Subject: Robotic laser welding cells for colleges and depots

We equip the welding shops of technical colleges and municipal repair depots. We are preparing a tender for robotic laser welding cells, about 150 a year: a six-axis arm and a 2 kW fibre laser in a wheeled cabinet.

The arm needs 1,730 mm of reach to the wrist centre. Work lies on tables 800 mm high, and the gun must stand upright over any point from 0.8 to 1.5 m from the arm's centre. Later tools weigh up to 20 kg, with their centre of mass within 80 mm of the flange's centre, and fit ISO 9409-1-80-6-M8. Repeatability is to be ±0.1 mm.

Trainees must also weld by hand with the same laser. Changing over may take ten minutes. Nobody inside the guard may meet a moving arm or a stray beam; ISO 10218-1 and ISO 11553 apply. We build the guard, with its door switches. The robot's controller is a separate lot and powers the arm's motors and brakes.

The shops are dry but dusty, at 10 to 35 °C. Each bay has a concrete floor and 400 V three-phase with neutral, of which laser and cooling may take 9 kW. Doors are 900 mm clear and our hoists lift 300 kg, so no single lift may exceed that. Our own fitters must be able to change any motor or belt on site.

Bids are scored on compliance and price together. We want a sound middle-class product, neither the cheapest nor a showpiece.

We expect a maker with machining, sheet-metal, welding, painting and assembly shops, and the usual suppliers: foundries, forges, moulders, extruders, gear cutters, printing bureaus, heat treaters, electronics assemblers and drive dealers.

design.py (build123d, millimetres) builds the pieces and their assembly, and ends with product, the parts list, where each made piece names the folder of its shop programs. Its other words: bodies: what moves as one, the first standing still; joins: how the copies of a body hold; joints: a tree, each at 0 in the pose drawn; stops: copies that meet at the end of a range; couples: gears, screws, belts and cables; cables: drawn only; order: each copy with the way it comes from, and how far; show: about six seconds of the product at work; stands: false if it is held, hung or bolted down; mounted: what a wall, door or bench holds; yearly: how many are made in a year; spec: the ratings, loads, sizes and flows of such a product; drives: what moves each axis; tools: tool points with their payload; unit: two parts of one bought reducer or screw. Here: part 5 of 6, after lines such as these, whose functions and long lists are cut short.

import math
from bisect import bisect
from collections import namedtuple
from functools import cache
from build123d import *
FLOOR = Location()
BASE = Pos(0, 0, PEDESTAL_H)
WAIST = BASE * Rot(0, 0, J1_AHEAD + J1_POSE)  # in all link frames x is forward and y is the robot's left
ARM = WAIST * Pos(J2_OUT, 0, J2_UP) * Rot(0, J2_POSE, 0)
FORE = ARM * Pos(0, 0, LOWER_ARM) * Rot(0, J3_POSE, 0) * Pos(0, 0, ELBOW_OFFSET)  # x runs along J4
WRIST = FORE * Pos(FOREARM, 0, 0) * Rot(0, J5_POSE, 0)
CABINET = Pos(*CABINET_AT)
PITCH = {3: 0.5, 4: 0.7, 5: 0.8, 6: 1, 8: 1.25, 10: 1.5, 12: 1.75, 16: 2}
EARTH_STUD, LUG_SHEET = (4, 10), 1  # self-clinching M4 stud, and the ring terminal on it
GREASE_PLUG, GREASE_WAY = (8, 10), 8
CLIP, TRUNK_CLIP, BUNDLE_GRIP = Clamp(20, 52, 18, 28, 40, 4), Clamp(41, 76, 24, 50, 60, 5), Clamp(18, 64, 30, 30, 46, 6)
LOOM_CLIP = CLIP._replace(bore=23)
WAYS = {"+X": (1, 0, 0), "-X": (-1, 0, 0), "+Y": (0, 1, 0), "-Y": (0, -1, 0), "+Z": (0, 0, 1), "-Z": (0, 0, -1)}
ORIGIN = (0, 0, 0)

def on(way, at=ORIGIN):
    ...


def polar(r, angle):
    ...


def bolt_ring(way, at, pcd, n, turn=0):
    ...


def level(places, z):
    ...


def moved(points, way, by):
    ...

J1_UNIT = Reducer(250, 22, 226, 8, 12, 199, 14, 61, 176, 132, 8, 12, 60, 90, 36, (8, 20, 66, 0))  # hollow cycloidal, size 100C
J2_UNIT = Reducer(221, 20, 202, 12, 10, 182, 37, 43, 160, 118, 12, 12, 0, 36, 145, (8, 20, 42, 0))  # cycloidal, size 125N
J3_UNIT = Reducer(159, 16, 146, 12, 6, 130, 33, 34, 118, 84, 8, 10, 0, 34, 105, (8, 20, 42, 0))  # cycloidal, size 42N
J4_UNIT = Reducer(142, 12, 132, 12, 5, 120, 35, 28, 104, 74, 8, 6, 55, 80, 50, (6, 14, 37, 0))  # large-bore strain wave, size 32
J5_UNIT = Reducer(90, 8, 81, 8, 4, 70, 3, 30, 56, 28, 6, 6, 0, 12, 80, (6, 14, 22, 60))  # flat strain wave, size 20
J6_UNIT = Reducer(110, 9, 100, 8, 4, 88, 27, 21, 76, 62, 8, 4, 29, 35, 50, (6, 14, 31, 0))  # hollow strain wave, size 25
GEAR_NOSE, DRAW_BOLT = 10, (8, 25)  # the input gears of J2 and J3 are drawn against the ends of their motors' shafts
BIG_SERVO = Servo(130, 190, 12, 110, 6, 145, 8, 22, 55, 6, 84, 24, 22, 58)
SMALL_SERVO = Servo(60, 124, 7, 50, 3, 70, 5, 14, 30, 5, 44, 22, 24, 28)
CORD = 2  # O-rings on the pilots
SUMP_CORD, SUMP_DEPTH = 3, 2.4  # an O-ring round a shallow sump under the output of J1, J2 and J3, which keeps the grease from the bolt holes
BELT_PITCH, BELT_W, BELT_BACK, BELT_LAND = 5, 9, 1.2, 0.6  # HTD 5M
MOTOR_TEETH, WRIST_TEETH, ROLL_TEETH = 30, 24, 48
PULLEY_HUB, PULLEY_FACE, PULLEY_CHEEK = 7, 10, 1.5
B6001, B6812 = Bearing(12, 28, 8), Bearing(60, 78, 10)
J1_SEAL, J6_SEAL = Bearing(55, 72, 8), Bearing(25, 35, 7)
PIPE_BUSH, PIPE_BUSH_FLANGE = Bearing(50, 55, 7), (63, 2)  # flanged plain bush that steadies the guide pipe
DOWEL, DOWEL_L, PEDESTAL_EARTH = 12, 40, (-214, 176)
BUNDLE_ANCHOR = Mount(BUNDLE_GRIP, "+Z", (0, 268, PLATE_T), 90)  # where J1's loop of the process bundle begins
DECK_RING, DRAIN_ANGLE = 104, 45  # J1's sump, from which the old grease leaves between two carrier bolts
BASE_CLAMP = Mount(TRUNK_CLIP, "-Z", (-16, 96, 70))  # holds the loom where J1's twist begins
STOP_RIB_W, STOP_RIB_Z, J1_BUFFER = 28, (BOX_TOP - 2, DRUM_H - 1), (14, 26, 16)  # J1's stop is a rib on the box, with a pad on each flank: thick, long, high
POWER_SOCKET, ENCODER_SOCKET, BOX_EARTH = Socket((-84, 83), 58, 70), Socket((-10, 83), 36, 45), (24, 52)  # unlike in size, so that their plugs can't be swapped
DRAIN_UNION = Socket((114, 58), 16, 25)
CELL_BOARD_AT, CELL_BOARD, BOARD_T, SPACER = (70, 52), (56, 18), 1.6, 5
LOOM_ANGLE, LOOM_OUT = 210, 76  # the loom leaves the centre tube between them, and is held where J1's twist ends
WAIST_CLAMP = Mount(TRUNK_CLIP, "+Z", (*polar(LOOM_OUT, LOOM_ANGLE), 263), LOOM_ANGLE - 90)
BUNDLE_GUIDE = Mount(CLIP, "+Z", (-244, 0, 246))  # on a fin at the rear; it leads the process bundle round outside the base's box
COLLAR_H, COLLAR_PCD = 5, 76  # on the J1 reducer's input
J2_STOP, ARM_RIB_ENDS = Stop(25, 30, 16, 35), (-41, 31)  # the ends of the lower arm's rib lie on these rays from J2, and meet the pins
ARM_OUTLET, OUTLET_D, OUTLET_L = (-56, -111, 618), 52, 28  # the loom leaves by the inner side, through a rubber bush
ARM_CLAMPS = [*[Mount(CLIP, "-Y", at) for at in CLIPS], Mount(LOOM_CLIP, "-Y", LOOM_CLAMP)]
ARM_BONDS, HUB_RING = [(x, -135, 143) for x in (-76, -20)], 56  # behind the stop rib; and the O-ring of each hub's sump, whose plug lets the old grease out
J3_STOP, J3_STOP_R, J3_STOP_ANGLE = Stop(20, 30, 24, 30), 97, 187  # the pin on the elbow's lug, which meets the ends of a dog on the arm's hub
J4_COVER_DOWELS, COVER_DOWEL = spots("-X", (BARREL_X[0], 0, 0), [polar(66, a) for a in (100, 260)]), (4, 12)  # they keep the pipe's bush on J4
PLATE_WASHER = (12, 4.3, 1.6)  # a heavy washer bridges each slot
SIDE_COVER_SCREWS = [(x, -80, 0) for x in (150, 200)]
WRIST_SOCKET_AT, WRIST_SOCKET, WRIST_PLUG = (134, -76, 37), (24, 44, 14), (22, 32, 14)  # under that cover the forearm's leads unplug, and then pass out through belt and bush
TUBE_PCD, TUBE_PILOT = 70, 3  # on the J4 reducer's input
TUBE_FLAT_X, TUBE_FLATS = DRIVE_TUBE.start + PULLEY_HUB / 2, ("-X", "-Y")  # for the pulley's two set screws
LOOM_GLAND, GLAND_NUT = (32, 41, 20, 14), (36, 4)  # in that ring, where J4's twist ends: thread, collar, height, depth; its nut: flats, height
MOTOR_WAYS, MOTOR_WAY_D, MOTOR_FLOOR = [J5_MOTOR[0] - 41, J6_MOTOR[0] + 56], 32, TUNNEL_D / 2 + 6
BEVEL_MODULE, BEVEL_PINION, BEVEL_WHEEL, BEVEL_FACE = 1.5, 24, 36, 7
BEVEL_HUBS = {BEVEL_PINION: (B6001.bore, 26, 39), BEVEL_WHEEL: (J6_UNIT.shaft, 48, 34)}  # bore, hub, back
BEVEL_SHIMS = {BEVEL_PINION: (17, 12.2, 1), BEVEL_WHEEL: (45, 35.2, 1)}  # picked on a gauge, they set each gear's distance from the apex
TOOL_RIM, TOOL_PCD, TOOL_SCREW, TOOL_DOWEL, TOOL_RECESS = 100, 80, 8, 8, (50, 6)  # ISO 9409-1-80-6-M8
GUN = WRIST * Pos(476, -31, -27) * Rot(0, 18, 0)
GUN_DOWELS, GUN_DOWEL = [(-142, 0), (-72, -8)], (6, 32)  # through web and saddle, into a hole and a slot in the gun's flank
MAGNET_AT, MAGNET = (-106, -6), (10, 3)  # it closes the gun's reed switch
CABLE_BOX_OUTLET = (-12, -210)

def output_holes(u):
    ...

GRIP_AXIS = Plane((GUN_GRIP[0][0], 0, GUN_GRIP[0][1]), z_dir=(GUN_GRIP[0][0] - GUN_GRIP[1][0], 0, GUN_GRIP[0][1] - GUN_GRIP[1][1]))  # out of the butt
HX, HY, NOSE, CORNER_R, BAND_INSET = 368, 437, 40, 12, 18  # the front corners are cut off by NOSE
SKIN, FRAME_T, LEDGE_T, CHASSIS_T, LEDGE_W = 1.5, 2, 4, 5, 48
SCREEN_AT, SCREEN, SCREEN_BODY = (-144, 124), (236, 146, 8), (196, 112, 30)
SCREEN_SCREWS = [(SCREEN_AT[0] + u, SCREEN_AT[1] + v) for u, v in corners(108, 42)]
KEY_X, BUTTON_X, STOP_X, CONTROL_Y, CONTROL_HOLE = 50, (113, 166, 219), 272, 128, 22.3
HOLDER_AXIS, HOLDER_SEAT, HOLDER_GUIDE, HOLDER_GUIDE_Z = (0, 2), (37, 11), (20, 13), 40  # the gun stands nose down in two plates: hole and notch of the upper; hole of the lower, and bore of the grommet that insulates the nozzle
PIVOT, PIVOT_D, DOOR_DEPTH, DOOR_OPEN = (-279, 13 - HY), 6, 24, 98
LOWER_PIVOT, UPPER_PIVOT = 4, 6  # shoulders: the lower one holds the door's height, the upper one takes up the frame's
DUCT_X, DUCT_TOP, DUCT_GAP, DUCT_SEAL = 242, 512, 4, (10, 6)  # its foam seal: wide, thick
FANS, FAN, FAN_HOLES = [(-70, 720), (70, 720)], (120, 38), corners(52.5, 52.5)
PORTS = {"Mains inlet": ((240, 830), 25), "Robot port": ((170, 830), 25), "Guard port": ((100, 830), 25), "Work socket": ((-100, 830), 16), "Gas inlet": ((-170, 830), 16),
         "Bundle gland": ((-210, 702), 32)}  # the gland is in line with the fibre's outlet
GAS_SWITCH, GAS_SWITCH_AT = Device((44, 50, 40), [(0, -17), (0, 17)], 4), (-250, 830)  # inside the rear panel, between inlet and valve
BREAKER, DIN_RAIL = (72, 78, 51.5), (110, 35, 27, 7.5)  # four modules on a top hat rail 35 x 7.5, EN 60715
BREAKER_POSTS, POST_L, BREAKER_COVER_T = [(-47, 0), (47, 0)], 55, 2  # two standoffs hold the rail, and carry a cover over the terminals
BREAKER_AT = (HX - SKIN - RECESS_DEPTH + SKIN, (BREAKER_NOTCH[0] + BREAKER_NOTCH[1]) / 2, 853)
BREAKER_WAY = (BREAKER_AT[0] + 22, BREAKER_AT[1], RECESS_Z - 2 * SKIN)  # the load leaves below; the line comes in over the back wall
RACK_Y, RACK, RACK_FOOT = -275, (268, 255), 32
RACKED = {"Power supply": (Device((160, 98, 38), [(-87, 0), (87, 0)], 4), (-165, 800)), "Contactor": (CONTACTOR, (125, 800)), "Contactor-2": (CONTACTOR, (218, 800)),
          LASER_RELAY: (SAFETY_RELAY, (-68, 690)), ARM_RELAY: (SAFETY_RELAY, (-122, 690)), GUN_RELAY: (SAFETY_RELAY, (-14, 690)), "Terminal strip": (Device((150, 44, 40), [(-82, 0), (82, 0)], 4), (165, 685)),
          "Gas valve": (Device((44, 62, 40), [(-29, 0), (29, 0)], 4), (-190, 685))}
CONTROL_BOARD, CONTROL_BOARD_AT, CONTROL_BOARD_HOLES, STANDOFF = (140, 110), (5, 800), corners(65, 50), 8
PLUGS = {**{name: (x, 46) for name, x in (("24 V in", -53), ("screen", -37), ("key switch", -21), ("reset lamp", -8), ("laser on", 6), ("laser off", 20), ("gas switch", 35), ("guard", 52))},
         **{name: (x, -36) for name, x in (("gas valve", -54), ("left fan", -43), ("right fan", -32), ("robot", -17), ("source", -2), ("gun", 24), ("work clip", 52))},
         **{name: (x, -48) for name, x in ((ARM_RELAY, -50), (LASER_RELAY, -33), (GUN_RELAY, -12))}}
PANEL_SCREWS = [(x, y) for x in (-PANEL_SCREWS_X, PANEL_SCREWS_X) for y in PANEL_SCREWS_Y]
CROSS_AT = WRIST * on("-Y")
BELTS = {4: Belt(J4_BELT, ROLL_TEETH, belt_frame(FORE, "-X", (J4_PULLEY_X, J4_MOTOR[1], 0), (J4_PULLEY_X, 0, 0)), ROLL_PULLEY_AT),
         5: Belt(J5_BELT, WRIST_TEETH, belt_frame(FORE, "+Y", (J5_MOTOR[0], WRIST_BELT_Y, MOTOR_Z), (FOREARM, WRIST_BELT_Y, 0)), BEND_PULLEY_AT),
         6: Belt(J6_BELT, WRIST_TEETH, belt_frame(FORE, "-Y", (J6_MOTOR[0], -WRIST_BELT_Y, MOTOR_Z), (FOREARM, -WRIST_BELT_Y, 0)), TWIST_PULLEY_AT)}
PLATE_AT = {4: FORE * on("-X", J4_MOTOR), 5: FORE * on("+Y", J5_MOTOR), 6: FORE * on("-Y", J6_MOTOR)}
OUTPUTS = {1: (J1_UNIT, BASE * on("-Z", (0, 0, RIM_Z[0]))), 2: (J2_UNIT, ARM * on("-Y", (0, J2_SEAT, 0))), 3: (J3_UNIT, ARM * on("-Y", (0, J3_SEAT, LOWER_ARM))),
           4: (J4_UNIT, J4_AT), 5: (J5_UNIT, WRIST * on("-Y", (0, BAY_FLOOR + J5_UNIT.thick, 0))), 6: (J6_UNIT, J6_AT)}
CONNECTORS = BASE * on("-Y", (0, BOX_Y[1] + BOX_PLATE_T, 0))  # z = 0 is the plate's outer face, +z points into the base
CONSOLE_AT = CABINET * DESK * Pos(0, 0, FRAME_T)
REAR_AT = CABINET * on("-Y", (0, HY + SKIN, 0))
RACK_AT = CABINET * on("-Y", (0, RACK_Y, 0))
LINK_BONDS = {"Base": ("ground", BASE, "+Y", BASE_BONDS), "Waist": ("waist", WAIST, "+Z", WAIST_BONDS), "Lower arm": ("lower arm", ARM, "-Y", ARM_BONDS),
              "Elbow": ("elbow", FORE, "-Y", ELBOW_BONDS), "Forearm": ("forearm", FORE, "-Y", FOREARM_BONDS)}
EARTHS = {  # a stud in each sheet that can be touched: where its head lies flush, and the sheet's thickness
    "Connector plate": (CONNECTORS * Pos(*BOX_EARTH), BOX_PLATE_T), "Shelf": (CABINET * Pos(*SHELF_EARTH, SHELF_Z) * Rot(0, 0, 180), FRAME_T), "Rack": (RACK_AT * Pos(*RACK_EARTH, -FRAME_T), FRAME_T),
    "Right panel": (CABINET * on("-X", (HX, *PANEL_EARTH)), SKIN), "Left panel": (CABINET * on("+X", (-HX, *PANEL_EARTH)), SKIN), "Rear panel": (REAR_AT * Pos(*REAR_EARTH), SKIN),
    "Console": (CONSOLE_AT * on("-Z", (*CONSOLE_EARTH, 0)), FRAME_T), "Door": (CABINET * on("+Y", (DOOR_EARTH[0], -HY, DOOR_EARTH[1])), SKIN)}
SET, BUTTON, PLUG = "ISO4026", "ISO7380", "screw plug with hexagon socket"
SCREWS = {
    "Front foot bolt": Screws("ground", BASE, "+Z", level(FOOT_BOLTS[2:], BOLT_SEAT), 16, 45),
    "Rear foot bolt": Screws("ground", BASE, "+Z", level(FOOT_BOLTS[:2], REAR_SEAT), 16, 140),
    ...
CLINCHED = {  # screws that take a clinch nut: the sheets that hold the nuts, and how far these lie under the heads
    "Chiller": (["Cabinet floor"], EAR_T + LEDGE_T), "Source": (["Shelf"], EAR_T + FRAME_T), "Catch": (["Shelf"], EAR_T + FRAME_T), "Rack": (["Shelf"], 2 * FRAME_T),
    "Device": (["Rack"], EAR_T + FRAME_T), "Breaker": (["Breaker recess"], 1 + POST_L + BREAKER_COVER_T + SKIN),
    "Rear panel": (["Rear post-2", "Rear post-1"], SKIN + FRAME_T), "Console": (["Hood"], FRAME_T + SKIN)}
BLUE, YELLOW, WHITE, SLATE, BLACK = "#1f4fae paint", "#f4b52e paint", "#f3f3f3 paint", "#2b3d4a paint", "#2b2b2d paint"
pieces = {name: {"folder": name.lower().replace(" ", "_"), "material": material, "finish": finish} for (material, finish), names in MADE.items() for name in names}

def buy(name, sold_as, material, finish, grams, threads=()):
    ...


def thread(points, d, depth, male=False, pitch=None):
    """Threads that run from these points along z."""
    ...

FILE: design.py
for n, unit, sold_as, finish, (case_g, output_g, input_g) in (
        (1, J1_UNIT, "cycloidal reducer, hollow, size 100C, 36 to 1, 980 N m, with main bearings and seal", "grey steel", (9900, 9050, 550)),
        (2, J2_UNIT, "cycloidal reducer, size 125N, 145 to 1, 1225 N m, with main bearings and seal", "grey steel", (7400, 6200, 300)),
        (3, J3_UNIT, "cycloidal reducer, size 42N, 105 to 1, 412 N m, with main bearings and seal", "blackened steel", (3300, 2700, 300)),
        (4, J4_UNIT, "strain wave reducer, large-bore unit 32, 50 to 1, 55 N m, bore 55, with crossed roller bearing for a tilting moment of 580 N m", "blackened steel", (1700, 900, 500)),
        (5, J5_UNIT, "strain wave reducer, flat unit 20, 80 to 1, 44 N m, with crossed roller bearing", "grey steel", (520, 330, 30)),
        (6, J6_UNIT, "strain wave reducer, hollow unit 25, 50 to 1, 39 N m, bore 29, with crossed roller bearing", BLUE, (1300, 420, 150))):
    ends = {1: (COLLAR_PCD, 5), 4: (TUBE_PCD, 3)}.get(n)
    buy(f"J{n} reducer case", sold_as, "alloy steel", finish, case_g)
    buy("J1 reducer carrier" if n == 1 else f"J{n} reducer output", sold_as, "bearing steel", "bright steel", output_g, thread(output_holes(unit), unit.out_screw, -2 * unit.out_screw))
    buy(f"J{n} input gear" if n in (2, 3) else f"J{n} reducer input", sold_as, "alloy steel", "bright steel", input_g,
        thread(bolt_ring("+Z", (0, 0, -unit.back - COLLAR_H), ends[0], 6), ends[1], 2.2 * ends[1]) if ends else ())

for n, rating, finish, (motor_g, rotor_g, brake_g, encoder_g) in (
        (1, "130 frame, 2.5 kW, 11.9 N m, 4500 rpm at most", BLACK, (7600, 2300, 1100, 300)), (2, "130 frame, 2.5 kW, 11.9 N m, 4500 rpm at most", BLUE, (7600, 2300, 1100, 300)),
        (3, "130 frame, 1.3 kW, 6.2 N m, 4500 rpm at most", BLACK, (4700, 1600, 1000, 250)), (4, "60 frame, 400 W, 1.27 N m, 6000 rpm at most", BLACK, (980, 320, 300, 100)),
        (5, "60 frame, 400 W, 1.27 N m, 6000 rpm at most", BLACK, (980, 320, 300, 100)), (6, "60 frame, 200 W, 0.64 N m, 6000 rpm at most", BLACK, (750, 250, 300, 100))):
    sold_as = f"AC servo motor, {rating}, 200 V, with 24 V brake and 23-bit absolute encoder"
    buy(f"J{n} motor", sold_as, "aluminium", finish, motor_g)
    buy(f"J{n} rotor", sold_as, "steel", "bright steel", rotor_g, thread([(0, 0, BIG_SERVO.reach)], DRAW_BOLT[0], -19) if n < 4 else ())
    buy(f"J{n} brake", sold_as, "steel", finish, brake_g)
    buy(f"J{n} encoder", sold_as, "aluminium", finish, encoder_g)
for n, b in BELTS.items():
    buy(f"J{n} belt", f"timing belt round-tooth 5 mm, 9 wide, endless, {b.length} long, {b.length // BELT_PITCH} teeth", "rubber", "black rubber", round(0.031 * b.length))
    pieces[f"J{n} belt"]["flexible"] = True


def grub_thread(bore, z, ways=("-X",), length=6):
    return [{"male": False, "d": 4, "pitch": PITCH[4], **{end: list(moved([(0, 0, z)], way, r)[0]) for end, r in (("from", bore / 2), ("to", bore / 2 + length))}} for way in ways]


for name, teeth, bore, grams in (("Motor pulley", MOTOR_TEETH, SMALL_SERVO.shaft, 65), ("Wrist pulley", WRIST_TEETH, B6001.bore, 42), ("Roll pulley", ROLL_TEETH, B6812.bore, 85)):
    buy(name, f"timing pulley HTD 5M, {teeth} teeth, 9 mm belt, bore {bore}", "aluminium", "aluminium", grams, grub_thread(bore, PULLEY_HUB / 2, TUBE_FLATS if teeth == ROLL_TEETH else ["-X"]))
for name, teeth, grams in (("Bevel pinion", BEVEL_PINION, 70), ("Bevel wheel", BEVEL_WHEEL, 130)):
    buy(name, f"spiral bevel gear, module 1.5, {teeth} teeth, hardened and lapped", "alloy steel", "bright steel", grams, grub_thread(BEVEL_HUBS[teeth][0], BEVEL_HUBS[teeth][2] - 4))
for side, grams in (("inner", 40), ("outer", 65)):
    for name in ("Tube bearing", "Journal bearing"):
        buy(f"{name} {side}", "thin section bearing 60 x 78 x 10, radial, sealed, 11.4 kN", "bearing steel", "bright steel", grams)
    pieces[f"Shaft bearing {side}"] = {"bought": "BEARING 6001"}
for name, pilot in (("J1 O-ring", J1_UNIT.body), ("J2 O-ring", J2_UNIT.body), ("J3 O-ring", J3_UNIT.body), ("Motor O-ring", BIG_SERVO.pilot)):
    buy(name, f"O-ring {pilot - 3.2:g} x {CORD}, NBR", "rubber NBR", "black rubber", 2)
for name, seal in (("J1 seal", J1_SEAL), ("J6 seal", J6_SEAL)):
    buy(name, "shaft seal {} x {} x {}, NBR".format(*seal), "rubber NBR", "black rubber", round(seal.outside / 4))
for name, (at, d) in PORTS.items():
    sold_as = {"Mains inlet": "mains power inlet, circular connector M25, 5 pins, 400 V 32 A", "Robot port": "circular connector M23, 17 pins, 24 V, coded",
               "Guard port": "circular connector M23, 19 pins, 24 V, coded, for the guard's door switch, outside buttons and warning lamp", "Work socket": "circular connector 16, 2 pins, 24 V, for the work clip",
               "Gas inlet": "bulkhead push-in fitting M16, 6 mm tube", "Bundle gland": "split cable gland M32"}[name]
    buy(name, sold_as, "PA6", "black plastic", d, thread([ORIGIN], d, -14, True, 1.5))
    buy(f"{name} nut", f"lock nut M{d} x 1.5", "PA6", "black plastic", 4, thread([ORIGIN], d, 5, False, 1.5))
for name, sold_as, finish in (("Key switch", "key selector switch 22 mm, three positions, six positive-opening contacts, 24 V 3 A", BLACK), ("Push button", "industrial push button 22 mm, lit, one NO and one NC contact, 24 V 3 A", "black plastic"),
                              ("Stop button", "emergency stop 22 mm, 40 mm head, four NC contacts, 24 V 3 A", "#c0282e plastic")):
    buy(name, sold_as, "PA6", finish, 45, thread([ORIGIN], 22, -14, True, 1))
GUN_NAME = "hand laser welding gun 2 kW, QBH socket, water cooled, with wobble mirror and its driver, trigger, lamp, nozzle contact, reed switch and locating holes"
SCREEN_NAME, CASTOR_NAME = "touch screen 7 inch, 24 V 6 W, with two serial ports", "levelling castor 70, M12 stem, 250 kg"
for row in (
        *[(f"J{n} stop pin", f"hardened and ground pin, {stop.d} f7 x {stop.depth + stop.proud}, for bonding", "alloy steel", "blackened steel", grams) for n, stop, grams in ((2, J2_STOP, 176), (3, J3_STOP, 132))],
        *[(f"J{n} buffer", f"polyurethane sleeve {stop.buffer} x {stop.d} x {stop.proud - 1}, 95 Shore A", "TPU", "black rubber", 9) for n, stop in ((2, J2_STOP), (3, J3_STOP))],
        ("J1 buffer", "polyurethane pad {} x {} x {}, 95 Shore A".format(*J1_BUFFER), "TPU", "black rubber", 2.3),
        ("Pinion shim", "shim ring {1:.0f} x {0} x {2}, steel".format(*BEVEL_SHIMS[BEVEL_PINION]), "steel", "bright steel", 0.9),
        ("Wheel shim", "arbor shim {1:.0f} x {0} x {2}, with keyway, steel".format(*BEVEL_SHIMS[BEVEL_WHEEL]), "steel", "bright steel", 4.8),
        *[(name, f"O-ring {bore} x {SUMP_CORD}, NBR", "rubber NBR", "black rubber", 2) for name, bore in (("Deck O-ring", DECK_RING), ("Hub O-ring", HUB_RING))],
        ("Drain elbow", f"push-in elbow M{GREASE_PLUG[0]}, {GREASE_WAY} mm tube, swivelling, for grease", "brass", "nickel", 32, thread([ORIGIN], GREASE_PLUG[0], -7, True)),
        ("Drain union", f"bulkhead push-in fitting M16, {GREASE_WAY} mm tube, with blanking plug", "PA6", "black plastic", 12, thread([ORIGIN], DRAIN_UNION.thread, -14, True, 1.5)),
        ("Drain union nut", "lock nut M16 x 1.5", "PA6", "black plastic", 2, thread([ORIGIN], DRAIN_UNION.thread, 5, False, 1.5)),
        ("Loom gland", "split cable gland M32, with a slit insert of six holes", "PA6", "black plastic", 26, thread([ORIGIN], LOOM_GLAND[0], -LOOM_GLAND[3], True, 1.5)),
        ("Loom gland nut", "hex lock nut M32x1.5, {} across flats, {} high".format(*GLAND_NUT), "brass", "nickel", 10, thread([ORIGIN], LOOM_GLAND[0], GLAND_NUT[1], False, 1.5)),
        *[(name, "rectangular connector, keyed and latched, 12 contacts of 250 V 10 A, 12 for signals and a leading earth contact", "PBT-GF30", "black plastic", 16) for name in ("Wrist socket", "Wrist plug")],
        ("Plate washer", "heavy washer DIN 7349 M4, {0} x {2}, hardened".format(*PLATE_WASHER), "steel", "zinc steel", 1.2),
        ("Way grommet", f"rubber grommet with one lip, for a {MOTOR_WAY_D} mm hole", "rubber", "black rubber", 3),
        ("Holder grommet", "rubber grommet for a {0} mm hole, {0} x {1}, 2 mm panel".format(*HOLDER_GUIDE), "rubber", "black rubber", 2.2),
        ("Pipe bush", "flanged plain bush {} x {} x {}, flange 63, dry running".format(*PIPE_BUSH), "PA6-GF30", "dark grey plastic", 6),
        ("Tube edge bush", "rubber grommet for the end of a tube, bore 49", "rubber", "black rubber", 5),
        ("Pipe edge bush", "rubber grommet for the end of a tube 50 x 2", "rubber", "black rubber", 5),
        ("Shelf grommet", "rubber grommet for a 70 mm hole, 70 x 60, 2 mm panel", "rubber", "black rubber", 10),
        ("Recess grommet", "rubber grommet for a 20 mm hole, 20 x 15, 1.5 mm panel", "rubber", "black rubber", 1.9),
        ("Loom bush", f"split rubber bush {OUTLET_D} x {LOOM_CLIP.bore + 3} x {OUTLET_L}", "rubber", "black rubber", 50),
        ("Foam strip", "self-adhesive foam tape 16 x 1.5", "foam", "black rubber", 0.1),
        ("Duct seal", "self-adhesive foam tape {} x {}".format(*DUCT_SEAL), "foam", "black rubber", 9),
        *[row for name, nut, s, sold_as, grams in (
            ("Base socket", "Socket nut", POWER_SOCKET, "circular connector, shell 40, insert 40-10, keyed, 400 V 73 A on the nine contacts of J1 to J3, 22 A on sixteen more, with a leading earth contact", 340),
            ("Encoder socket", "Encoder socket nut", ENCODER_SOCKET, "circular connector, shell 24, insert 24-28, 24 pins, keyed, 50 V 5 A", 130))
          for row in ((name, sold_as, "zinc", "nickel", grams, thread([ORIGIN], s.thread, -14, True, 1.5)),
                      (nut, f"lock nut M{s.thread} x 1.5", "brass", "nickel", round(0.8 * s.thread), thread([ORIGIN], s.thread, 5, False, 1.5)))],
        ("Backup battery", "encoder battery in its holder, two primary cells ER26500 of 3.6 V, with protection, leads and plug", "ABS", "#2a6fc0 plastic", 125),
        *[(name, f"two-part block clamp, bore {clamp.bore}, flared{liner}", "PA6", "black plastic", grams) for name, clamp, liner, grams in (
            ("Cable clip", CLIP, "", 20), ("Loom clamp", LOOM_CLIP, "", 20), ("Trunk clamp", TRUNK_CLIP, ", with rubber liner", 60), ("Bundle clamp", BUNDLE_GRIP, ", with rubber liner", 52))],
        ("Cell board spacer", "spacer sleeve 6 x 3.2 x 5", "PA6", "white plastic", 0.1),
        ("Gun", GUN_NAME, "aluminium", "aluminium", 680), ("Gun tube", GUN_NAME, "stainless steel", "grey steel", 110), ("Nozzle", GUN_NAME, "brass", "brass", 14),
        ("Saddle knob", "knurled thumb screw M6 x 16", "steel", "black plastic", 18, thread([ORIGIN], 6, -16, True)),
        ("Castor", CASTOR_NAME, "steel", BLACK, 780, thread([ORIGIN], 12, 22, True)), ("Castor wheel", CASTOR_NAME, "PA6", "black plastic", 110),
        ("Castor nut", "weld nut M12, DIN 929", "steel", "bright steel", 14, thread([ORIGIN], 12, 10, False)),
        ("Button nut", "panel nut M22 x 1", "PA6", "black plastic", 2, thread([ORIGIN], 22, 5, False, 1)),
        *[(name, f"shoulder screw {PIVOT_D} x {shoulder}, M4", "steel", "bright steel", 4, thread([ORIGIN], 4, -LEDGE_T, True)) for name, shoulder in (("Lower pivot", LOWER_PIVOT), ("Upper pivot", UPPER_PIVOT))],
        ("Door washer", "nylon washer 6.4 x 12 x 2", "PA6", "white plastic", 0.2),
        ("Door catch", "magnetic catch, 60 N", "PA6", "white plastic", 40),
        ("Touch screen", SCREEN_NAME, "ABS", "dark grey plastic", 620, thread([(x - SCREEN_AT[0], y - SCREEN_AT[1], 0) for x, y in SCREEN_SCREWS], 3, 6.5)),
        ("Screen glass", SCREEN_NAME, "glass", "#123f86 plastic", 50), ("Screen gasket", SCREEN_NAME, "foam", "black rubber", 0.5),
        ("Chiller", "built-in water chiller, two loops, 5.5 kW of cooling, 400 V 2.6 kW, with pump, tank, fans, intake filter and flow switch", "steel", "light grey paint", 62000),
        ("Laser source", "fibre laser source 2 kW, 1080 nm, 400 V 6 kW, 24 V control port, water cooled, 10 m fibre", "aluminium", "#6f7fae paint", 32000),
        ("Breaker", "miniature circuit breaker, 4 poles, 400 V C20, finger-safe terminals, for a top hat rail", "PA6", "light grey plastic", 480),
        ("DIN rail", "top hat rail 35 x 7.5, 110 long", "steel", "zinc steel", 40),
        ("Breaker post", f"male-female hexagon standoff M4 x {POST_L} + 8", "brass", "nickel", 19, thread([ORIGIN], 4, -8, True) + thread([(0, 0, POST_L)], 4, -10)),
        ("Safety relay", "safety relay 24 V, two channels, category 4, cross-fault detection, automatic or monitored manual reset, three NO contacts of 6 A", "PA6", "#e8c21a plastic", 190),
        ("Power supply", "enclosed power supply 230 V to 24 V, 150 W, with input fuse and terminal cover", "aluminium", "aluminium", 480),
        ("Contactor", "contactor, 3 poles, 400 V 32 A, 24 V coil with suppressor, mirror contact, finger-safe terminals", "PA6", "dark grey plastic", 540),
        ("Terminal strip", "terminal strip, 9 ways and an earth bar, 6 mm2, 400 V 41 A, finger-safe", "PA6", "grey plastic", 190),
        *[(name, "ring terminal M4, 2.5 mm2, for the earth wire", "copper", "tin", 0.5) for name in ("Earth lug", "Link lug")],
        ("Bonding lug", "ring terminal M6, 6 mm2, for the earth wire", "copper", "tin", 0.7),
        ("Gas valve", "solenoid valve 24 V 5 W, G1/4, 10 bar", "brass", "brass", 260),
        ("Gas switch", "in-line pressure switch, closes over 1 bar, 10 bar at most, 24 V 1 A, 6 mm tube", "PA6", "grey plastic", 95, thread(level(GAS_SWITCH.ears, 0), GAS_SWITCH.screw, 12)),
        ("Fan", "fan 120 x 38, 24 V 6 W", "PBT-GF30", "black plastic", 260, thread([(*p, 0) for p in FAN_HOLES], 4, 12))):
    buy(*row)
for name in ("Shelf grommet", "Recess grommet", "Holder grommet", "Way grommet"):  # they are folded to go into their holes
    pieces[name]["flexible"] = True
pieces.update({name: {"bought": sold_as} for name, sold_as in (
    ("Foot dowel", f"ISO2338 {DOWEL}x{DOWEL_L}"), ("Tool dowel", f"ISO2338 {TOOL_DOWEL}x16"), ("Saddle magnet", "MAGNET {}x{}".format(*MAGNET)),
    *[(name, "ISO2338 {}x{}".format(*size)) for name, size in (("Output dowel", J1_UNIT.dowel), ("Gun dowel", GUN_DOWEL), ("Cover dowel", COVER_DOWEL), *[(f"J{n} dowel", OUTPUTS[n][0].dowel) for n in (4, 5, 6)])],
    ("Earth stud", "STUD M{}x{}".format(*EARTH_STUD)), ("Earth nut", "ISO4032 M4"), ("Standoff", f"STANDOFF M3x{STANDOFF + FRAME_T}"),
    *[(f"{name} nut", f"CLINCH M{SCREWS[name + ' screw'].size}") for name in CLINCHED])})
pieces["Earth stud"]["finish"] = WHITE  # its head is coated with the sheet; its thread and the lug's seat are masked
for name, s in SCREWS.items():
    pieces[name] = {"bought": f"{s.kind} M{s.size}x{s.length}", "finish": "blackened steel"}
    if s.kind == PLUG:
        buy(name, pieces[name]["bought"], "steel", "blackened steel", 3, thread([ORIGIN], s.size, -s.length, True))
pieces["Cap screw"]["finish"] = BLUE  # their heads are painted with the caps


def one(*names):
    return [name if name[0] == "@" or name.split("-")[-1].isdigit() else f"{name}-1" for name in names]


def some(name, count, first=1):
    return [f"{name}-{k}" for k in range(first, first + count)]


def all_of(name):
    return some(name, len(SCREWS[name].points))


def nuts_in(name, sheet):
    """The clinch nuts of these screws that one sheet holds."""
    sheets = CLINCHED[name][0]
    count = len(SCREWS[f"{name} screw"].points) // len(sheets)
    return some(f"{name} nut", count, 1 + count * sheets.index(sheet))


def link_lugs(link):
    links = [name for name, (*_, points) in LINK_BONDS.items() for _ in points]
    return [f"Link lug-{k}" for k, name in enumerate(links, 1) if name == link]


def plate_washers(n):
    return some("Plate washer", 4, 1 + 4 * list(BELTS).index(n))


def earth_of(sheet):
    return [f"Earth {part}-{list(EARTHS).index(sheet) + 1}" for part in ("stud", "lug", "nut")]


bodies = {
    "ground": one("Floor plate"),
    "waist": one("Waist", "J1 reducer case", "J1 O-ring", "J1 seal", *some("J2 stop pin", 2), *some("J2 buffer", 2), "Cable box", "J1 motor", "J1 brake", "J1 encoder", "Motor O-ring-1", "Motor O-ring-2",
                 "J2 reducer case", "J2 O-ring", "J2 motor", "J2 brake", "J2 encoder", "Trunk clamp-2", "Cable clip-3"),
    "lower arm": one("Lower arm", "J2 reducer output", "J3 reducer output", "Shoulder washer", "Elbow washer", "Shoulder cap", "Elbow cap", *some("Cable clip", 2),
                     "Loom clamp", "Loom bush", *some("Output dowel", 2, 2), *some("Hub O-ring", 2)),
    "elbow": one("Elbow", "J3 stop pin", "J3 buffer", "J3 reducer case", "J3 O-ring", "J3 motor", "J3 brake", "J3 encoder", "Motor O-ring-3", "Belt cover", "Pipe bush", "Side cover", "Mast foot", "Mast", "Mast arm",
                 "J4 reducer case", "Tube bearing outer", "Roll motor plate", "J4 motor", "J4 brake", "J4 encoder", "J4 belt", *plate_washers(4), *some("Cover dowel", 2), "Wrist socket", "Wrist plug"),
    "forearm": one("Forearm", "J4 reducer output", "J4 dowel", "Root washer", "Guide pipe", "Pipe edge bush", "Left cover", "Right cover", *some("Wrist motor plate", 2), "J5 motor", "J5 brake", "J5 encoder", "J5 belt",
                   "J6 motor", "J6 brake", "J6 encoder", "J6 belt", "J5 reducer case", "Journal bearing outer", *plate_washers(5), *plate_washers(6), "Loom gland", "Loom gland nut", *some("Way grommet", 2)),
    "wrist": one("Wrist housing", "J5 reducer output", "J5 dowel", "Wrist washer", "Journal", "Journal bearing inner", *some("Shaft bearing outer", 2), "J6 reducer case", "J6 seal"),
    "flange": one("Tool flange", "J6 reducer output", "J6 dowel", "Wrist pipe", "Tool dowel", "Centring ring", "Fixture plate", "Fixture web", *some("Fixture rib", 2),
                  "Gun saddle", *some("Gun dowel", 2), "Saddle magnet", "Saddle knob", "Gun clamp", "Gun", "Gun tube", "Nozzle"),
    "J1 input": one("J1 reducer input", "Centre gear"), "J1 rotor": one("J1 rotor", "Pinion"),
    "J2 rotor": one("J2 rotor", "J2 input gear"), "J3 rotor": one("J3 rotor", "J3 input gear"),
    "J4 input": one("J4 reducer input", "Drive tube", "Tube bearing inner", "Roll pulley"), "J4 rotor": one("J4 rotor", "Motor pulley-1"),
    "J5 input": one("J5 reducer input", "Wrist pulley-1"), "J5 rotor": one("J5 rotor", "Motor pulley-2"),
    "J6 input": one("J6 reducer input", "Bevel wheel", "Wheel shim"), "J6 rotor": one("J6 rotor", "Motor pulley-3"),
    "cross shaft": one("Cross shaft", "Bevel pinion", "Pinion shim", "Wrist pulley-2", *some("Shaft bearing inner", 2)),
    "door": one("Door", *earth_of("Door")),
}
for name, s in SCREWS.items():
    bodies[s.body] += all_of(name)
for link, (body, *_) in LINK_BONDS.items():
    bodies[body] += link_lugs(link)


def point(frame, at=ORIGIN):
    return [round(v, 3) for v in (frame * Pos(*at)).position]


def toward(frame, way):
    return [round(v, 6) for v in (frame * Pos(*WAYS.get(way, way))).position - frame.position]


def hinge(name, parent, frame, way, at=ORIGIN, moves=None, **more):
    return {"name": name, "type": "hinge", "on": parent, "moves": moves or name, "at": point(frame, at), "axis": toward(frame, way), **more}


def put(names, frame, way, travel, **more):
    return {"put": one(*([names] if isinstance(names, str) else names)), "from": toward(frame, way), "travel": travel, **more}


def drive_in(*names):
    return [put(all_of(name), SCREWS[name].frame, SCREWS[name].way, SCREWS[name].length + 8) for name in names]


def clinch(sheet):
    """The press puts a sheet's nuts in from behind, and its earth stud from outside."""
    nuts = [put(nuts_in(name, sheet), s.frame, tuple(-v for v in WAYS[s.way]), 6) for name, (sheets, _) in CLINCHED.items() if sheet in sheets for s in [SCREWS[f"{name} screw"]]]
    return nuts + [put(earth_of(sheet)[0], EARTHS[sheet][0], "-Z", 14)] if sheet in EARTHS else nuts


def earth(sheet):
    return [put(part, EARTHS[sheet][0], "+Z", 12) for part in earth_of(sheet)[1:]]


def bond(link):
    _, frame, way, _ = LINK_BONDS[link]
    return [put(link_lugs(link), frame, way, 20), *drive_in(f"{link} bond screw")]


def group(name, first, *steps):
    return {"group": name, "steps": [{"put": one(*([first] if isinstance(first, str) else first))}, *steps]}


def servo(n):
    return [f"J{n} motor", f"J{n} rotor", f"J{n} brake", f"J{n} encoder"]


def belt_motor(n, plate, pulley, at):
    """A small motor is built up on the bench with its plate and pulley, goes in through its window, and is slid to tighten the belt."""
    return [group(f"J{n} motor", servo(n), put(plate, at, "+Z", 35), *drive_in(f"J{n} motor screw"), put(pulley, at, "+Z", 30), *drive_in(f"J{n} pulley set screw")),
            put(f"@J{n} motor", at, "+Z", 170), put(plate_washers(n), at, "+Z", 20), *drive_in(f"J{n} plate screw")]


def welded(*pairs):
    return [[*one(a, b), "weld"] for a, b in pairs]


def joined(how, *pairs):
    return [[*one(a, b), how] for a, b in pairs]


POSTS = ["Grip post", "Hinge post", "Rear post-1", "Rear post-2"]
LOW_BAND, HIGH_BAND = ([*some("Band side", 2, first), *some("Band end", 2, first)] for first in (1, 3))
PLINTH, HOOD_WALLS = [*some("Plinth side", 2), *some("Plinth end", 2)], ["Right cheek", "Left cheek", "Brow", "Hood back"]
joins = [
    *welded(("Column", "Floor plate"), ("Top plate", "Column"), ("Mast", "Mast foot"), ("Mast arm", "Mast")),  # MAG
    *welded(("Fixture web", "Fixture plate"), *[(rib, other) for rib in some("Fixture rib", 2) for other in ("Fixture plate", "Fixture web")]),  # TIG
    *welded(*[(wall, deck) for wall in PLINTH for deck in ("Chassis", "Ledge-1")], *[(band, deck) for band in LOW_BAND for deck in ("Ledge-1", "Cabinet floor")],
            *[(post, deck) for post in POSTS for deck in ("Cabinet floor", "Head ring")], *[(band, deck) for band in HIGH_BAND for deck in ("Head ring", "Ledge-2")],
            *[(wall, deck) for wall in HOOD_WALLS for deck in ("Ledge-2", "Hood")], *zip(("Shelf rail-1", "Shelf rail-1", "Shelf rail-2", "Shelf rail-2"), POSTS),
            ("Shelf", "Shelf rail-1"), ("Shelf", "Shelf rail-2"), ("Breaker recess", "Head ring"), ("Tray", "Hood"), ("Gun holder", "Tray"), ("Grip cup", "Grip post"),
            ("Holder seat", "Gun holder"), ("Holder guide", "Gun holder"), ("Duct", "Rear panel"),
            *[(nut, "Chassis") for nut in some("Castor nut", 4)]),  # TIG, ground flush outside
    *joined("glue", ("Guide pipe", "Forearm"), ("Pipe bush", "Belt cover"), *[(pin, "Waist") for pin in some("J2 stop pin", 2)], ("J3 stop pin", "Elbow"),
            ("Tube bearing inner", "Drive tube"), ("Journal bearing inner", "Journal"), *[(r, "Journal") for r in some("Shaft bearing outer", 2)]),  # retaining compound
    *joined("glue", *[(pad, "Base") for pad in some("J1 buffer", 2)], *zip(some("J2 buffer", 2), some("J2 stop pin", 2)), ("J3 buffer", "J3 stop pin"), ("Saddle magnet", "Gun saddle")),  # two-part adhesive
    *joined("glue", *zip(some("Foam strip", 4), ("Left panel", "Left panel", "Right panel", "Right panel")), ("Duct seal", "Chiller")),  # self-adhesive
    *joined("press", ("Foot dowel-1", "Top plate"), ("Foot dowel-2", "Top plate"), ("Tool dowel", "Tool flange"), *[(dowel, "Gun saddle") for dowel in some("Gun dowel", 2)], *[(dowel, "Elbow") for dowel in some("Cover dowel", 2)],
            *zip((*some("Output dowel", 3), "J4 dowel", "J5 dowel", "J6 dowel"), ("Base", "Lower arm", "Lower arm", "Forearm", "Wrist housing", "Tool flange")),
            ("Centre tube", "Base"), ("Wrist pipe", "Tool flange"), ("Centring ring", "Fixture plate"),
            ("J1 seal", "Waist"), ("J6 seal", "Wrist housing"), *[(r, "Cross shaft") for r in some("Shaft bearing inner", 2)], ("Loom bush", "Lower arm"),
            *zip(some("Tube edge bush", 2), ("Base", "Centre tube")), ("Pipe edge bush", "Guide pipe"), *[(bush, "Forearm") for bush in some("Way grommet", 2)]),
    *joined("press", *[(nut, sheet) for name, (sheets, _) in CLINCHED.items() for sheet in sheets for nut in nuts_in(name, sheet)],
            *[(earth_of(sheet)[0], sheet) for sheet in EARTHS], *[(post, "Rack") for post in some("Standoff", 4)]),  # self-clinching
    *joined("snap", ("Breaker", "DIN rail")),
]

order = [
    {"put": one("Floor plate")}, put("Column", FLOOR, "+Z", 50), put("Top plate", FLOOR, "+Z", 50), put(some("Foot dowel", 2), FLOOR, "+Z", 30),
    put("Bundle clamp", FLOOR, "+Z", 40), *drive_in("Bundle clamp screw"),
    group("turntable", "Waist", put("J1 seal", WAIST, "-Z", 80),
          group("J1 reducer", ["J1 reducer case", "J1 reducer carrier", "J1 reducer input"], put("J1 O-ring", WAIST, "+Z", 20, in_place="opened"), put("Centre gear", WAIST, "+Z", 30), *drive_in("Centre gear screw")),
          put("@J1 reducer", WAIST, "-Z", 70), *drive_in("J1 case bolt"), *drive_in("J1 grease plug"), put(some("J2 stop pin", 2), WAIST, "-Y", 40), put(some("J2 buffer", 2), WAIST, "-Y", 25),
          group("base", "Base", put("Centre tube", BASE, "+Z", 90), put("Deck O-ring", BASE, "+Z", 140), put("Tube edge bush-1", BASE, "-Z", 20), put("Tube edge bush-2", BASE, "+Z", 20),
                put("Output dowel-1", BASE, "+Z", 70), put(some("J1 buffer", 2), BASE, "+Z", 30), put("Drain elbow", BASE, "-Z", 20), put("Trunk clamp-1", BASE, "-Z", 80), *drive_in("Base clamp screw")),
          put("@base", BASE, "-Z", 170), *drive_in("J1 carrier bolt")),
    put("@turntable", FLOOR, "+Z", 60), {"put": all_of("Rear foot bolt"), "path": [[0, 0, 175], [0, 150, 0]]}, {"put": all_of("Front foot bolt"), "path": [[0, 0, 55], [0, -150, 0]]},
    put("Trunk clamp-2", WAIST, "+Z", 80), *drive_in("Waist clamp screw"), *bond("Waist"), put("Cable clip-3", WAIST, "+Z", 40), *drive_in("Waist clip screw"),
    group("J1 motor", servo(1), put("Motor O-ring-1", WAIST, "-Z", 60, in_place="opened"), put("Pinion", WAIST, "-Z", 50), *drive_in("Pinion set screw")),
    put("@J1 motor", WAIST, "+Z", 480), *drive_in("J1 motor bolt"),
    group("J2 reducer", ["J2 reducer case", "J2 reducer output"], put("J2 O-ring", WAIST, "+Y", 50, in_place="opened")), put("@J2 reducer", WAIST, "-Y", 110), *drive_in("J2 case bolt"),
    group("J2 motor", servo(2), put("Motor O-ring-2", WAIST, "-Y", 60, in_place="opened"), put("J2 input gear", WAIST, "-Y", 55), *drive_in("J2 draw bolt")),
    put("@J2 motor", WAIST, "+Y", 300), *drive_in("J2 motor bolt", "J2 grease plug"),
    put("Cable box", WAIST, "-Y", 120), *drive_in("Cable box screw"),
    group("elbow", "Elbow", put("J3 stop pin", FORE, "-Y", 40), put("J3 buffer", FORE, "-Y", 30),
          group("J3 reducer", ["J3 reducer case", "J3 reducer output"], put("J3 O-ring", FORE, "+Y", 70, in_place="opened")), put("@J3 reducer", FORE, "-Y", 90), *drive_in("J3 case bolt"),
          group("J3 motor", servo(3), put("Motor O-ring-3", FORE, "-Y", 60, in_place="opened"), put("J3 input gear", FORE, "-Y", 55), *drive_in("J3 draw bolt")),
          put("@J3 motor", FORE, "+Y", 230), *drive_in("J3 motor bolt", "J3 grease plug"),
          group("J4 reducer", ["J4 reducer case", "J4 reducer output", "J4 reducer input"], put("Drive tube", FORE, "-X", 20), *drive_in("Drive tube screw")),
          put("@J4 reducer", FORE, "+X", 220), *drive_in("J4 case bolt"), put(["Tube bearing outer", "Tube bearing inner"], FORE, "-X", 50),
          put("Roll pulley", FORE, "-X", 40), *drive_in("Roll pulley set screw", "Roll pulley lock screw"),
          *belt_motor(4, "Roll motor plate", "Motor pulley-1", PLATE_AT[4]), {"put": one("J4 belt"), "in_place": "wound"},  # each belt is hung on its motor's pulley and slid sideways onto the other
          put(["Wrist socket", "Wrist plug"], FORE, "-Y", 30), *drive_in("Wrist socket screw"), *bond("Elbow"), put(some("Cover dowel", 2), FORE, "-X", 20),
          group("belt cover", "Belt cover", put("Pipe bush", FORE, "+X", 30)), put("@belt cover", FORE, "-X", 40), *drive_in("Belt cover screw")),
    group("lower arm", "Lower arm", put(some("Output dowel", 2, 2), ARM, "+Y", 40), put(some("Hub O-ring", 2), ARM, "+Y", 40), put("Loom bush", ARM, "+Y", 40), *drive_in("Hub grease plug"), *bond("Lower arm")),
    put("@lower arm", ARM, "-Y", 60), put("Shoulder washer", ARM, "-Y", 70), *drive_in("J2 output bolt"), put("@elbow", ARM, "+Y", 60), put("Elbow washer", ARM, "-Y", 70), *drive_in("J3 output bolt"),
    put(["Shoulder cap", "Elbow cap"], ARM, "-Y", 90), *drive_in("Cap screw"), put([*some("Cable clip", 2), "Loom clamp"], ARM, "-Y", 80), *drive_in("Clip screw"),
    group("forearm", "Forearm", put("J4 dowel", FORE, "-X", 20), group("root washer", "Root washer", put("Loom gland", FORE, "+X", 30), put("Loom gland nut", FORE, "-X", 30)),
          put("@root washer", FORE, "+X", 560), put(some("Way grommet", 2), FORE, "+Z", 14), *bond("Forearm")),
    put("@forearm", FORE, "+X", 40), *drive_in("J4 output bolt"),
    group("guide pipe", "Guide pipe", put("Pipe edge bush", FORE, "-X", 20)), put("@guide pipe", FORE, "-X", 260),  # the pipe's bond cures while its bush holds it in line
    group("wrist", "Wrist housing", put("J6 seal", WRIST, "-X", 20), put("J5 dowel", WRIST, "+Y", 20), put("Wrist washer", WRIST, "-Y", 110)), put("@wrist", FORE, "+X", 140),
    group("J5 reducer", ["J5 reducer case", "J5 reducer output", "J5 reducer input"], put("Wrist pulley-1", FORE, "+Y", 30), *drive_in("Bend pulley set screw")),
    put("@J5 reducer", FORE, "+Y", 60), *drive_in("J5 case screw", "J5 output bolt"),
    group("journal", "Journal", put(["Journal bearing outer", "Journal bearing inner"], CROSS_AT, "-Z", 40), put(["Shaft bearing outer-1", "Shaft bearing inner-1"], CROSS_AT, "-Z", 20), put("Cross shaft", CROSS_AT, "+Z", 70),
          put(["Shaft bearing outer-2", "Shaft bearing inner-2"], CROSS_AT, "+Z", 45), put("Pinion shim", CROSS_AT, "-Z", 30), put("Bevel pinion", CROSS_AT, "-Z", 30), *drive_in("Bevel pinion set screw"),
          put("Wrist pulley-2", CROSS_AT, "+Z", 30), *drive_in("Twist pulley set screw")),
    put("@journal", FORE, "-Y", 80), *drive_in("Journal screw"),
    group("J6 reducer", ["J6 reducer case", "J6 reducer output", "J6 reducer input"], put("Wheel shim", WRIST, "-X", 30), put("Bevel wheel", WRIST, "-X", 30), *drive_in("Bevel wheel set screw")),
    put("@J6 reducer", WRIST, "+X", 80), *drive_in("J6 case screw", "J6 grease plug"),
    group("flange", "Tool flange", put(["Wrist pipe", "J6 dowel"], WRIST, "-X", 25), put("Tool dowel", WRIST, "+X", 20)), put("@flange", WRIST, "+X", 160), *drive_in("J6 output screw"),
    *belt_motor(5, "Wrist motor plate-1", "Motor pulley-2", PLATE_AT[5]), *belt_motor(6, "Wrist motor plate-2", "Motor pulley-3", PLATE_AT[6]),
    {"put": one("J5 belt", "J6 belt"), "in_place": "wound"},
    put("Left cover", FORE, "+Y", 40), *drive_in("Left cover screw"), put("Right cover", FORE, "-Y", 40), *drive_in("Right cover screw"),
    put("Side cover", FORE, "-Y", 70), *drive_in("Side cover screw"),
    group("mast", "Mast foot", put("Mast", FORE, "+Z", 20), put("Mast arm", FORE, "+Z", 40)), put("@mast", FORE, "-X", 140), *drive_in("Mast screw"),
    group("connectors", "Connector plate", *clinch("Connector plate"), *earth("Connector plate"), put(["Base socket", "Encoder socket", "Drain union"], CONNECTORS, "-Z", 30),
          put(["Socket nut", "Encoder socket nut", "Drain union nut"], CONNECTORS, "+Z", 30), put("Backup battery", CONNECTORS, "+Z", 30),
          *drive_in("Battery screw"), put(some("Cell board spacer", 2), CONNECTORS, "+Z", 20), put("Cell board", CONNECTORS, "+Z", 30), *drive_in("Cell board screw")),
    put(some("Bonding lug", 2), BASE, "+Y", 45), put("Bonding lug-3", BASE, "+Z", 20), *drive_in("Base earth screw", "Pedestal earth screw"), *bond("Base"),
    put("@connectors", BASE, "+Y", 60), *drive_in("Connector plate screw"),
    group("fixture", "Fixture plate", put("Fixture web", WRIST, "+X", 20), put(some("Fixture rib", 2), WRIST, "+Y", 100), put("Centring ring", WRIST, "-X", 20)),
    put("@fixture", WRIST, "+X", 30), *drive_in("Fixture screw"),
    group("saddle", "Gun saddle", put([*some("Gun dowel", 2), "Saddle magnet"], WRIST, "-Y", 35)), put("@saddle", WRIST, "-Y", 30), *drive_in("Saddle screw"), put("Saddle knob", WRIST, "-Y", 30),
    put(["Gun", "Gun tube", "Nozzle"], WRIST, "-Y", 60), put("Gun clamp", WRIST, "-Y", 20), *drive_in("Gun clamp screw"),
    group("cabinet", "Chassis", put(some("Castor nut", 4), FLOOR, "+Z", 20), *[put(name, FLOOR, "+Z", 60) for name in (*PLINTH, "Ledge-1", *LOW_BAND)],
          *[step for sheet in ("Cabinet floor", *POSTS[2:]) for step in (group(sheet, sheet, *clinch(sheet)), put(f"@{sheet}", FLOOR, "+Z", 60))], put(POSTS[:2], FLOOR, "+Z", 60), put("Grip cup", FLOOR, "+Z", 540),
          put("Shelf rail-1", FLOOR, "+Y", 60), put("Shelf rail-2", FLOOR, "-Y", 60), group("shelf", "Shelf", *clinch("Shelf")), put("@shelf", FLOOR, "+Z", 320), put("Head ring", FLOOR, "+Z", 30),
          group("recess", "Breaker recess", *clinch("Breaker recess")), put("@recess", FLOOR, "+X", 100), *[put(name, FLOOR, "+Z", 60) for name in (*HIGH_BAND, "Ledge-2", *HOOD_WALLS)],
          group("hood", "Hood", *clinch("Hood"), put("Tray", FLOOR, "-Z", 30), group("holder", "Gun holder", put(["Holder seat", "Holder guide"], FLOOR, "-Y", 60)), put("@holder", FLOOR, "+Z", 110)),
          put("@hood", FLOOR, "+Z", 130),
          *[put([f"Castor-{k}", f"Castor wheel-{k}"], FLOOR, "-Z", 40) for k in range(1, 5)]),
    put("@cabinet", FLOOR, "+X", 100), put(["Shelf grommet", "Recess grommet", "Holder grommet"], FLOOR, "+Z", 20), *earth("Shelf"),
    *[put(names, FLOOR, "+X", 100) for names in ("DIN rail", some("Breaker post", 2), "Breaker", "Breaker cover")], *drive_in("Breaker screw"),

    *[step for panel, first, way in (("Left panel", 1, "-X"), ("Right panel", 3, "+X"))
      for step in (group(panel, panel, *clinch(panel), *earth(panel), put(some("Foam strip", 2, first), FLOOR, "+Z", 10)), put(f"@{panel}", FLOOR, way, 60))],
    *[{"put": [screw], "path": [[0, 0, lift], [-math.copysign(120, x), 0, 0], [0, math.copysign(120, y), 0]]}
      for name, lift in (("Panel foot screw", 30), ("Panel head screw", -30)) for screw, (x, y) in zip(all_of(name), PANEL_SCREWS)],
    group("chiller", "Chiller", put("Duct seal", FLOOR, "+Y", 30)), put("@chiller", FLOOR, "-Y", 860),
    *[{"put": some("Chiller screw", 2, first), "path": [[0, 0, 30], [0, outward, 0]]} for first, outward in ((1, 180), (3, -180))],
    put("Laser source", FLOOR, "-Y", 760), {"put": all_of("Source screw"), "path": [[0, 0, 30], [0, -700, 0]]},
    group("rack", "Rack", *clinch("Rack"), put(some("Standoff", 4), FLOOR, "+Y", 20), put(list(RACKED), FLOOR, "-Y", 40), *drive_in("Device screw"),
          put("Control board", FLOOR, "-Y", 20), *drive_in("Control board screw"), *earth("Rack")),
    put("@rack", FLOOR, "-Y", 220), *drive_in("Rack screw"), put("Door catch", FLOOR, "-Y", 110), *drive_in("Catch screw"),
    group("door", "Door", *clinch("Door"), *earth("Door")), put("@door", FLOOR, "-Y", 60), put("Door washer", FLOOR, "-Y", 40), put("Lower pivot", FLOOR, "+Z", 15), put("Upper pivot", FLOOR, "-Z", 15),
    group("rear panel", "Rear panel", *clinch("Rear panel"), put("Duct", REAR_AT, "+Z", 30), *earth("Rear panel"), put(some("Fan", 2), REAR_AT, "+Z", 30), put("Gas switch", REAR_AT, "+Z", 30), *drive_in("Fan screw", "Gas switch screw"),
          put(list(PORTS), REAR_AT, "-Z", 30), put([f"{name} nut" for name in PORTS], REAR_AT, "+Z", 30)),
    put("@rear panel", FLOOR, "+Y", 100), *drive_in("Rear panel screw"),
    group("console", "Console", *clinch("Console"), *earth("Console"), put(["Touch screen", "Screen gasket", "Screen glass"], CONSOLE_AT, "+Z", 50), *drive_in("Screen screw"),
          put(["Key switch", *some("Push button", 3), "Stop button"], CONSOLE_AT, "+Z", 60), put(some("Button nut", 5), CONSOLE_AT, "-Z", 60)),
    put("@console", CONSOLE_AT, "+Z", 70), *drive_in("Console screw"),
]


def run(body, frame, *points):
    return [(body, (frame * Pos(*p)).position) for p in points]


def headings(route):
    """At each point, the tangent of the circle through it and its neighbours."""
    steps = [(b - a) / (b - a).length ** 2 for (_, a), (_, b) in zip(route, route[1:])]
    return [(a + b).normalized() for a, b in zip(steps[:1] + steps, steps + steps[-1:])]


def lane(route, u, v):
    """The way of one cable of a loom, beside the loom's middle."""
    side, beside = Vector(1, 0, 0), []
    for (body, p), heading in zip(route, headings(route)):
        side = (side - heading * side.dot(heading)).normalized()
        beside.append((body, p + side * u + heading.cross(side) * v))
    return beside


def cable(d, route, finish="black rubber"):
    return {"d": d, "finish": finish, "through": [[body, [round(v, 1) for v in p], [round(v, 3) for v in heading]] for (body, p), heading in zip(route, headings(route))]}


def through(m, *along):
    """Points on the bore of a block clamp."""
    return [tuple((on(m.way, m.at) * Rot(0, 0, m.turn) * Pos(0, y, m.clamp.height / 2)).position) for y in along or [0]]


def round_well(r, y):
    """Under the side cover, back round the well of its rear screw and into the wrist's socket."""
    x = SIDE_COVER_SCREWS[0][0]
    return run("elbow", FORE, *[(x + u, y, 4 + v) for u, v in (polar(r, a) for a in range(-90, 61, 30))], (WRIST_SOCKET_AT[0] + WRIST_SOCKET[0] / 2, y + 1, 4 + r))


# Cable ties, through the holes and slots that are there for them, aren't drawn
# The loom: for J1 it twists over 410, between its clamps in base and waist; for J4 over 300, between its tie on the mast and the gland in the forearm's root. From the cable box to
# its clamp in the lower arm it has a free loop of 645, where J2 draws these 475 apart at most; from the rubber bush to its tie on the mast it has one of 650, of which J3 takes 570.
TRUNK = (run("ground", BASE, (-27, 140, 52), *through(BASE_CLAMP, -12, 12), (-10, 45, 45), (-3, 13, 58), (0, 0, 90), (0, 0, 150))
         + run("waist", WAIST, (0, 0, 210), (0, 0, 238), (*polar(14.6, LOOM_ANGLE), 273.4), (*polar(50, LOOM_ANGLE), 288), *through(WAIST_CLAMP, -8, 12)))
TO_ARM = (run("waist", WAIST, (-102, -66, 275), (-97, -102, 252), (-63, -126, 247), (-29, -143, 244), (-13, -175, 241), (-12, -201, 254), (*CABLE_BOX_OUTLET, 282))
          + run("waist", WAIST, (-26, -211, 322), (-92, -213, 368), (-152, -215, 440), (-152, -215, 530), (-80, -215, 582)) + run("lower arm", ARM, (-110, -214, 100), (-68, -203, 114)))
IN_ARM = (run("lower arm", ARM, (-50, -178, 148), *through(ARM_CLAMPS[2]), (-52, -182, 245), (-56, -201, 350), (-56, -198, 450), (-56, -180, 535), (-56, -171, 585), (-56, -160, 609),
              *moved([ARM_OUTLET], "-Y", OUTLET_L - 2), ARM_OUTLET, (-70, -89, 617), (-103, -79, 622), (-182, -83, 670), (-212, -85, 770))
          + run("elbow", FORE, (-205, -85, -148), (-150, -87, -54), (-60, -90, -26), (30, -92, -24), (84, -91, -24), (104, -91, -27)))
LOOM = TRUNK + TO_ARM + IN_ARM
ROUND_ELBOW = LOOM + run("elbow", FORE, (123, -90, -45), (130, -86, -80), (126, -81, -112), (109, -57, -129), (83, -24, -118), (80, 30, -108))
IN_FOREARM = (run("elbow", FORE, (100, -84, 37), (82, -86, 36), (56, -87, 31), (35, -77, 23), (27, -55, 13), (29, -27, 5), (43, -7, 1), (70, 0, 0), (110, 0, 0))
              + run("forearm", FORE, (250, 0, 0), (280, 0, 0), (312, 0, 0)))
LEADS = {  # axis: the loom that it follows from the base, then for power and for the encoder: diameter, lane, and the last stretch to the motor's plug or the wrist's socket
    1: (TRUNK, (9, polar(16, 153), run("waist", WAIST, (-114, -44, 274), (-138, -8, 296), (-132, 44, 336), (-106, 80, 352), (-78, 92, 353), (-51, 93, 351))),
        (5, polar(16, 63), run("waist", WAIST, (-110, -38, 298), (-116, -8, 334), (-84, 48, 398), (-54, 86, 412), (-23, 93, 413)))),
    2: (TRUNK, (9, polar(16, 333), run("waist", WAIST, (-104, -60, 316), (-112, -58, 356), (-64, -4, 430), (2, 72, 494), (42, 94, 505), (74, 95, 505))),
        (5, polar(16, 18), run("waist", WAIST, (-104, -46, 318), (-104, -32, 354), (-52, 44, 446), (26, 136, 498), (70, 157, 505), (102, 157, 505)))),
    3: (ROUND_ELBOW, (9, (0, 0), run("elbow", FORE, (108, 63, -124), (122, 78, -172), (102, 78, -196), (76, 77, -200))),
        (5, polar(8, 0), run("elbow", FORE, (86, 90, -128), (88, 132, -176), (70, 140, -198), (44, 140, -200)))),
    4: (ROUND_ELBOW, (6.5, polar(8, 45), run("elbow", FORE, (108, 84, -98), (142, 148, -56), (148, 149, -8))),
        (5, polar(8, 90), run("elbow", FORE, (122, 76, -106), (192, 138, -54), (199, 141, -9)))),
    5: (LOOM, (6.5, polar(8, 135), round_well(26, -83)), (5, polar(8, 180), round_well(32, -83))),
    6: (LOOM, (6.5, polar(8, 225), round_well(26, -89)), (5, polar(8, 270), round_well(32, -88)))}
WRIST_LEADS = [  # from the wrist's plug to the motors of J5 and J6: diameter, angle of the lane, and the last stretch
    (6.5, 288, ((331, 5, 11), (339, 5, 31), (339, 6, 58), (343, 6, 77), (349.5, 7, 86))), (5, 72, ((329, -3, 12), (337, -6, 34), (337, -9, 58), (342, -33, 80), (355.5, -43, 86))),
    (6.5, 144, ((380, -6, -2), (476, -8, 12), (508, -6, 32), (519, -6, 58), (511, -18, 79), (492.5, -21, 86))), (5, 216, ((380, 4, 0), (476, 4, 10), (508, 6, 32), (515, 8, 58), (506, 23, 80), (486.5, 29, 86)))]
WRIST_LANE, EARTH_WIRE = 5.5, "#9ab52a plastic"
BOND_LANE = lane(LOOM, *polar(8, 315))


def link_lug(link, k, turn):
    """The way onto a link's earth lug, from this angle."""
    body, frame, way, points = LINK_BONDS[link]
    return run(body, frame * on(way, points[k]) * Rot(0, 0, turn), (16, 0, 12), (6, 0, LUG_SHEET + 2.5))


def to_lug(body, at, t, route, d=4):
    """An earth wire, which ends on a ring terminal that lies t over this place."""
    return cable(d, route + run(body, at, (14, 0, t + 16), (6, 0, t + 2.5)), EARTH_WIRE)


def to_earth(sheet, route):
    return to_lug("door" if sheet == "Door" else "ground", *EARTHS[sheet], route)


def terminal(name, along=0, row=1):
    """The way into a device's upper (1) or lower (-1) row of terminals."""
    device, (x, z) = RACKED[name]
    _, high, deep = device.size
    return run("ground", RACK_AT, *[(x + along, z + row * (high / 2 - 9), deep + out) for out in (12, -4)])


def board_plug(name):
    return run("ground", RACK_AT * Pos(*CONTROL_BOARD_AT), (*PLUGS[name], STANDOFF + BOARD_T + 9), (*PLUGS[name], 50))


def inside(*points):
    return run("ground", CABINET, *points)


def port(name, u=0, v=0):
    (x, z), d = PORTS[name]
    return inside((x + u, HY - 70, z + v), (x + u, HY - 13, z + v))


def gas_switch(u, v=0):
    return run("ground", REAR_AT * Pos(*GAS_SWITCH_AT, SKIN + GAS_SWITCH.size[2]), (u, v, 30), (u, v, 0))


def over_rack(x, *behind):
    return inside((x, RACK_Y - 85, 868), (x, RACK_Y - 30, 884), (x, RACK_Y + 40, 880), *behind)


def under_console(x, depth, along=0):
    return run("ground", CONSOLE_AT, (x + along, CONTROL_Y, -depth - 28), (x + along, CONTROL_Y, -depth))


def to_port(name, x, u=0):
    """From the front of the rack, over it at x."""
    (x1, z), _ = PORTS[name]
    return over_rack(x, (0.2 * x + 0.8 * x1 + u, 250, z + 6)) + port(name, u)


(GLAND_X, GLAND_Z), _ = PORTS["Bundle gland"]
LOOP_HANGER = (507, -441, 48)
BUNDLE = (inside(*[(GLAND_X, HY + y, GLAND_Z - z) for y, z in ((21, 0), (60, 0), (223, 67), (290, 230), (290, 330), (290, 442))], (GLAND_X - 73, HY + 290, 83), (GLAND_X - 250, HY + 290, 10))
          + run("ground", FLOOR, (508, 505, 9), (355, 405, 15), (200, 305, 31), *through(BUNDLE_ANCHOR, -15, 15),
                (-249, 304, 30), (-447, 433, 14), (-547, 645, 9), (-502, 875, 9), (-326, 1029, 9), (-91, 1045, 9), (117, 935, 10), (252, 741, 9), (309, 516, 52), (301, 358, 225), (238, 322, 450), (81, 283, 623))
          + run("waist", WAIST, *through(BUNDLE_GUIDE, 9, -9), (-220, -150, 278), (-127, -265, 345))
          + run("lower arm", ARM, (-177, -298, -25), (-76, -267, 118), *through(ARM_CLAMPS[0], -9, 9), (-56, -252, 360), (-56, -247, 450), *through(ARM_CLAMPS[1]), (-62, -208, 665))
          + run("elbow", FORE, (-71, -179, -187), (-73, -138, -51), (-35, -93, 100), (-26, -66, 232), (12, -62, 376), (123, -63, 479), (260, -61, 508), (386, -75, 489), (517, -127, 430), (606, -239, 321),
                (596, -365, 190), LOOP_HANGER)
          + run("forearm", FORE, (403, -408, -123), (397, -248, -274), (528, -94, -322)) + run("wrist", WRIST, (-42, -38, -313), (65, -28, -261))
          + run("flange", GUN, (-245, 2, -266)) + run("flange", GUN * Location(GRIP_AXIS), (0, 0, 63), (0, 0, 23)))
BREAKER_X, BREAKER_Y, BREAKER_TOP, BREAKER_FOOT = *BREAKER_WAY[:2], BREAKER_AT[2] + BREAKER[1] / 2, BREAKER_AT[2] - BREAKER[1] / 2
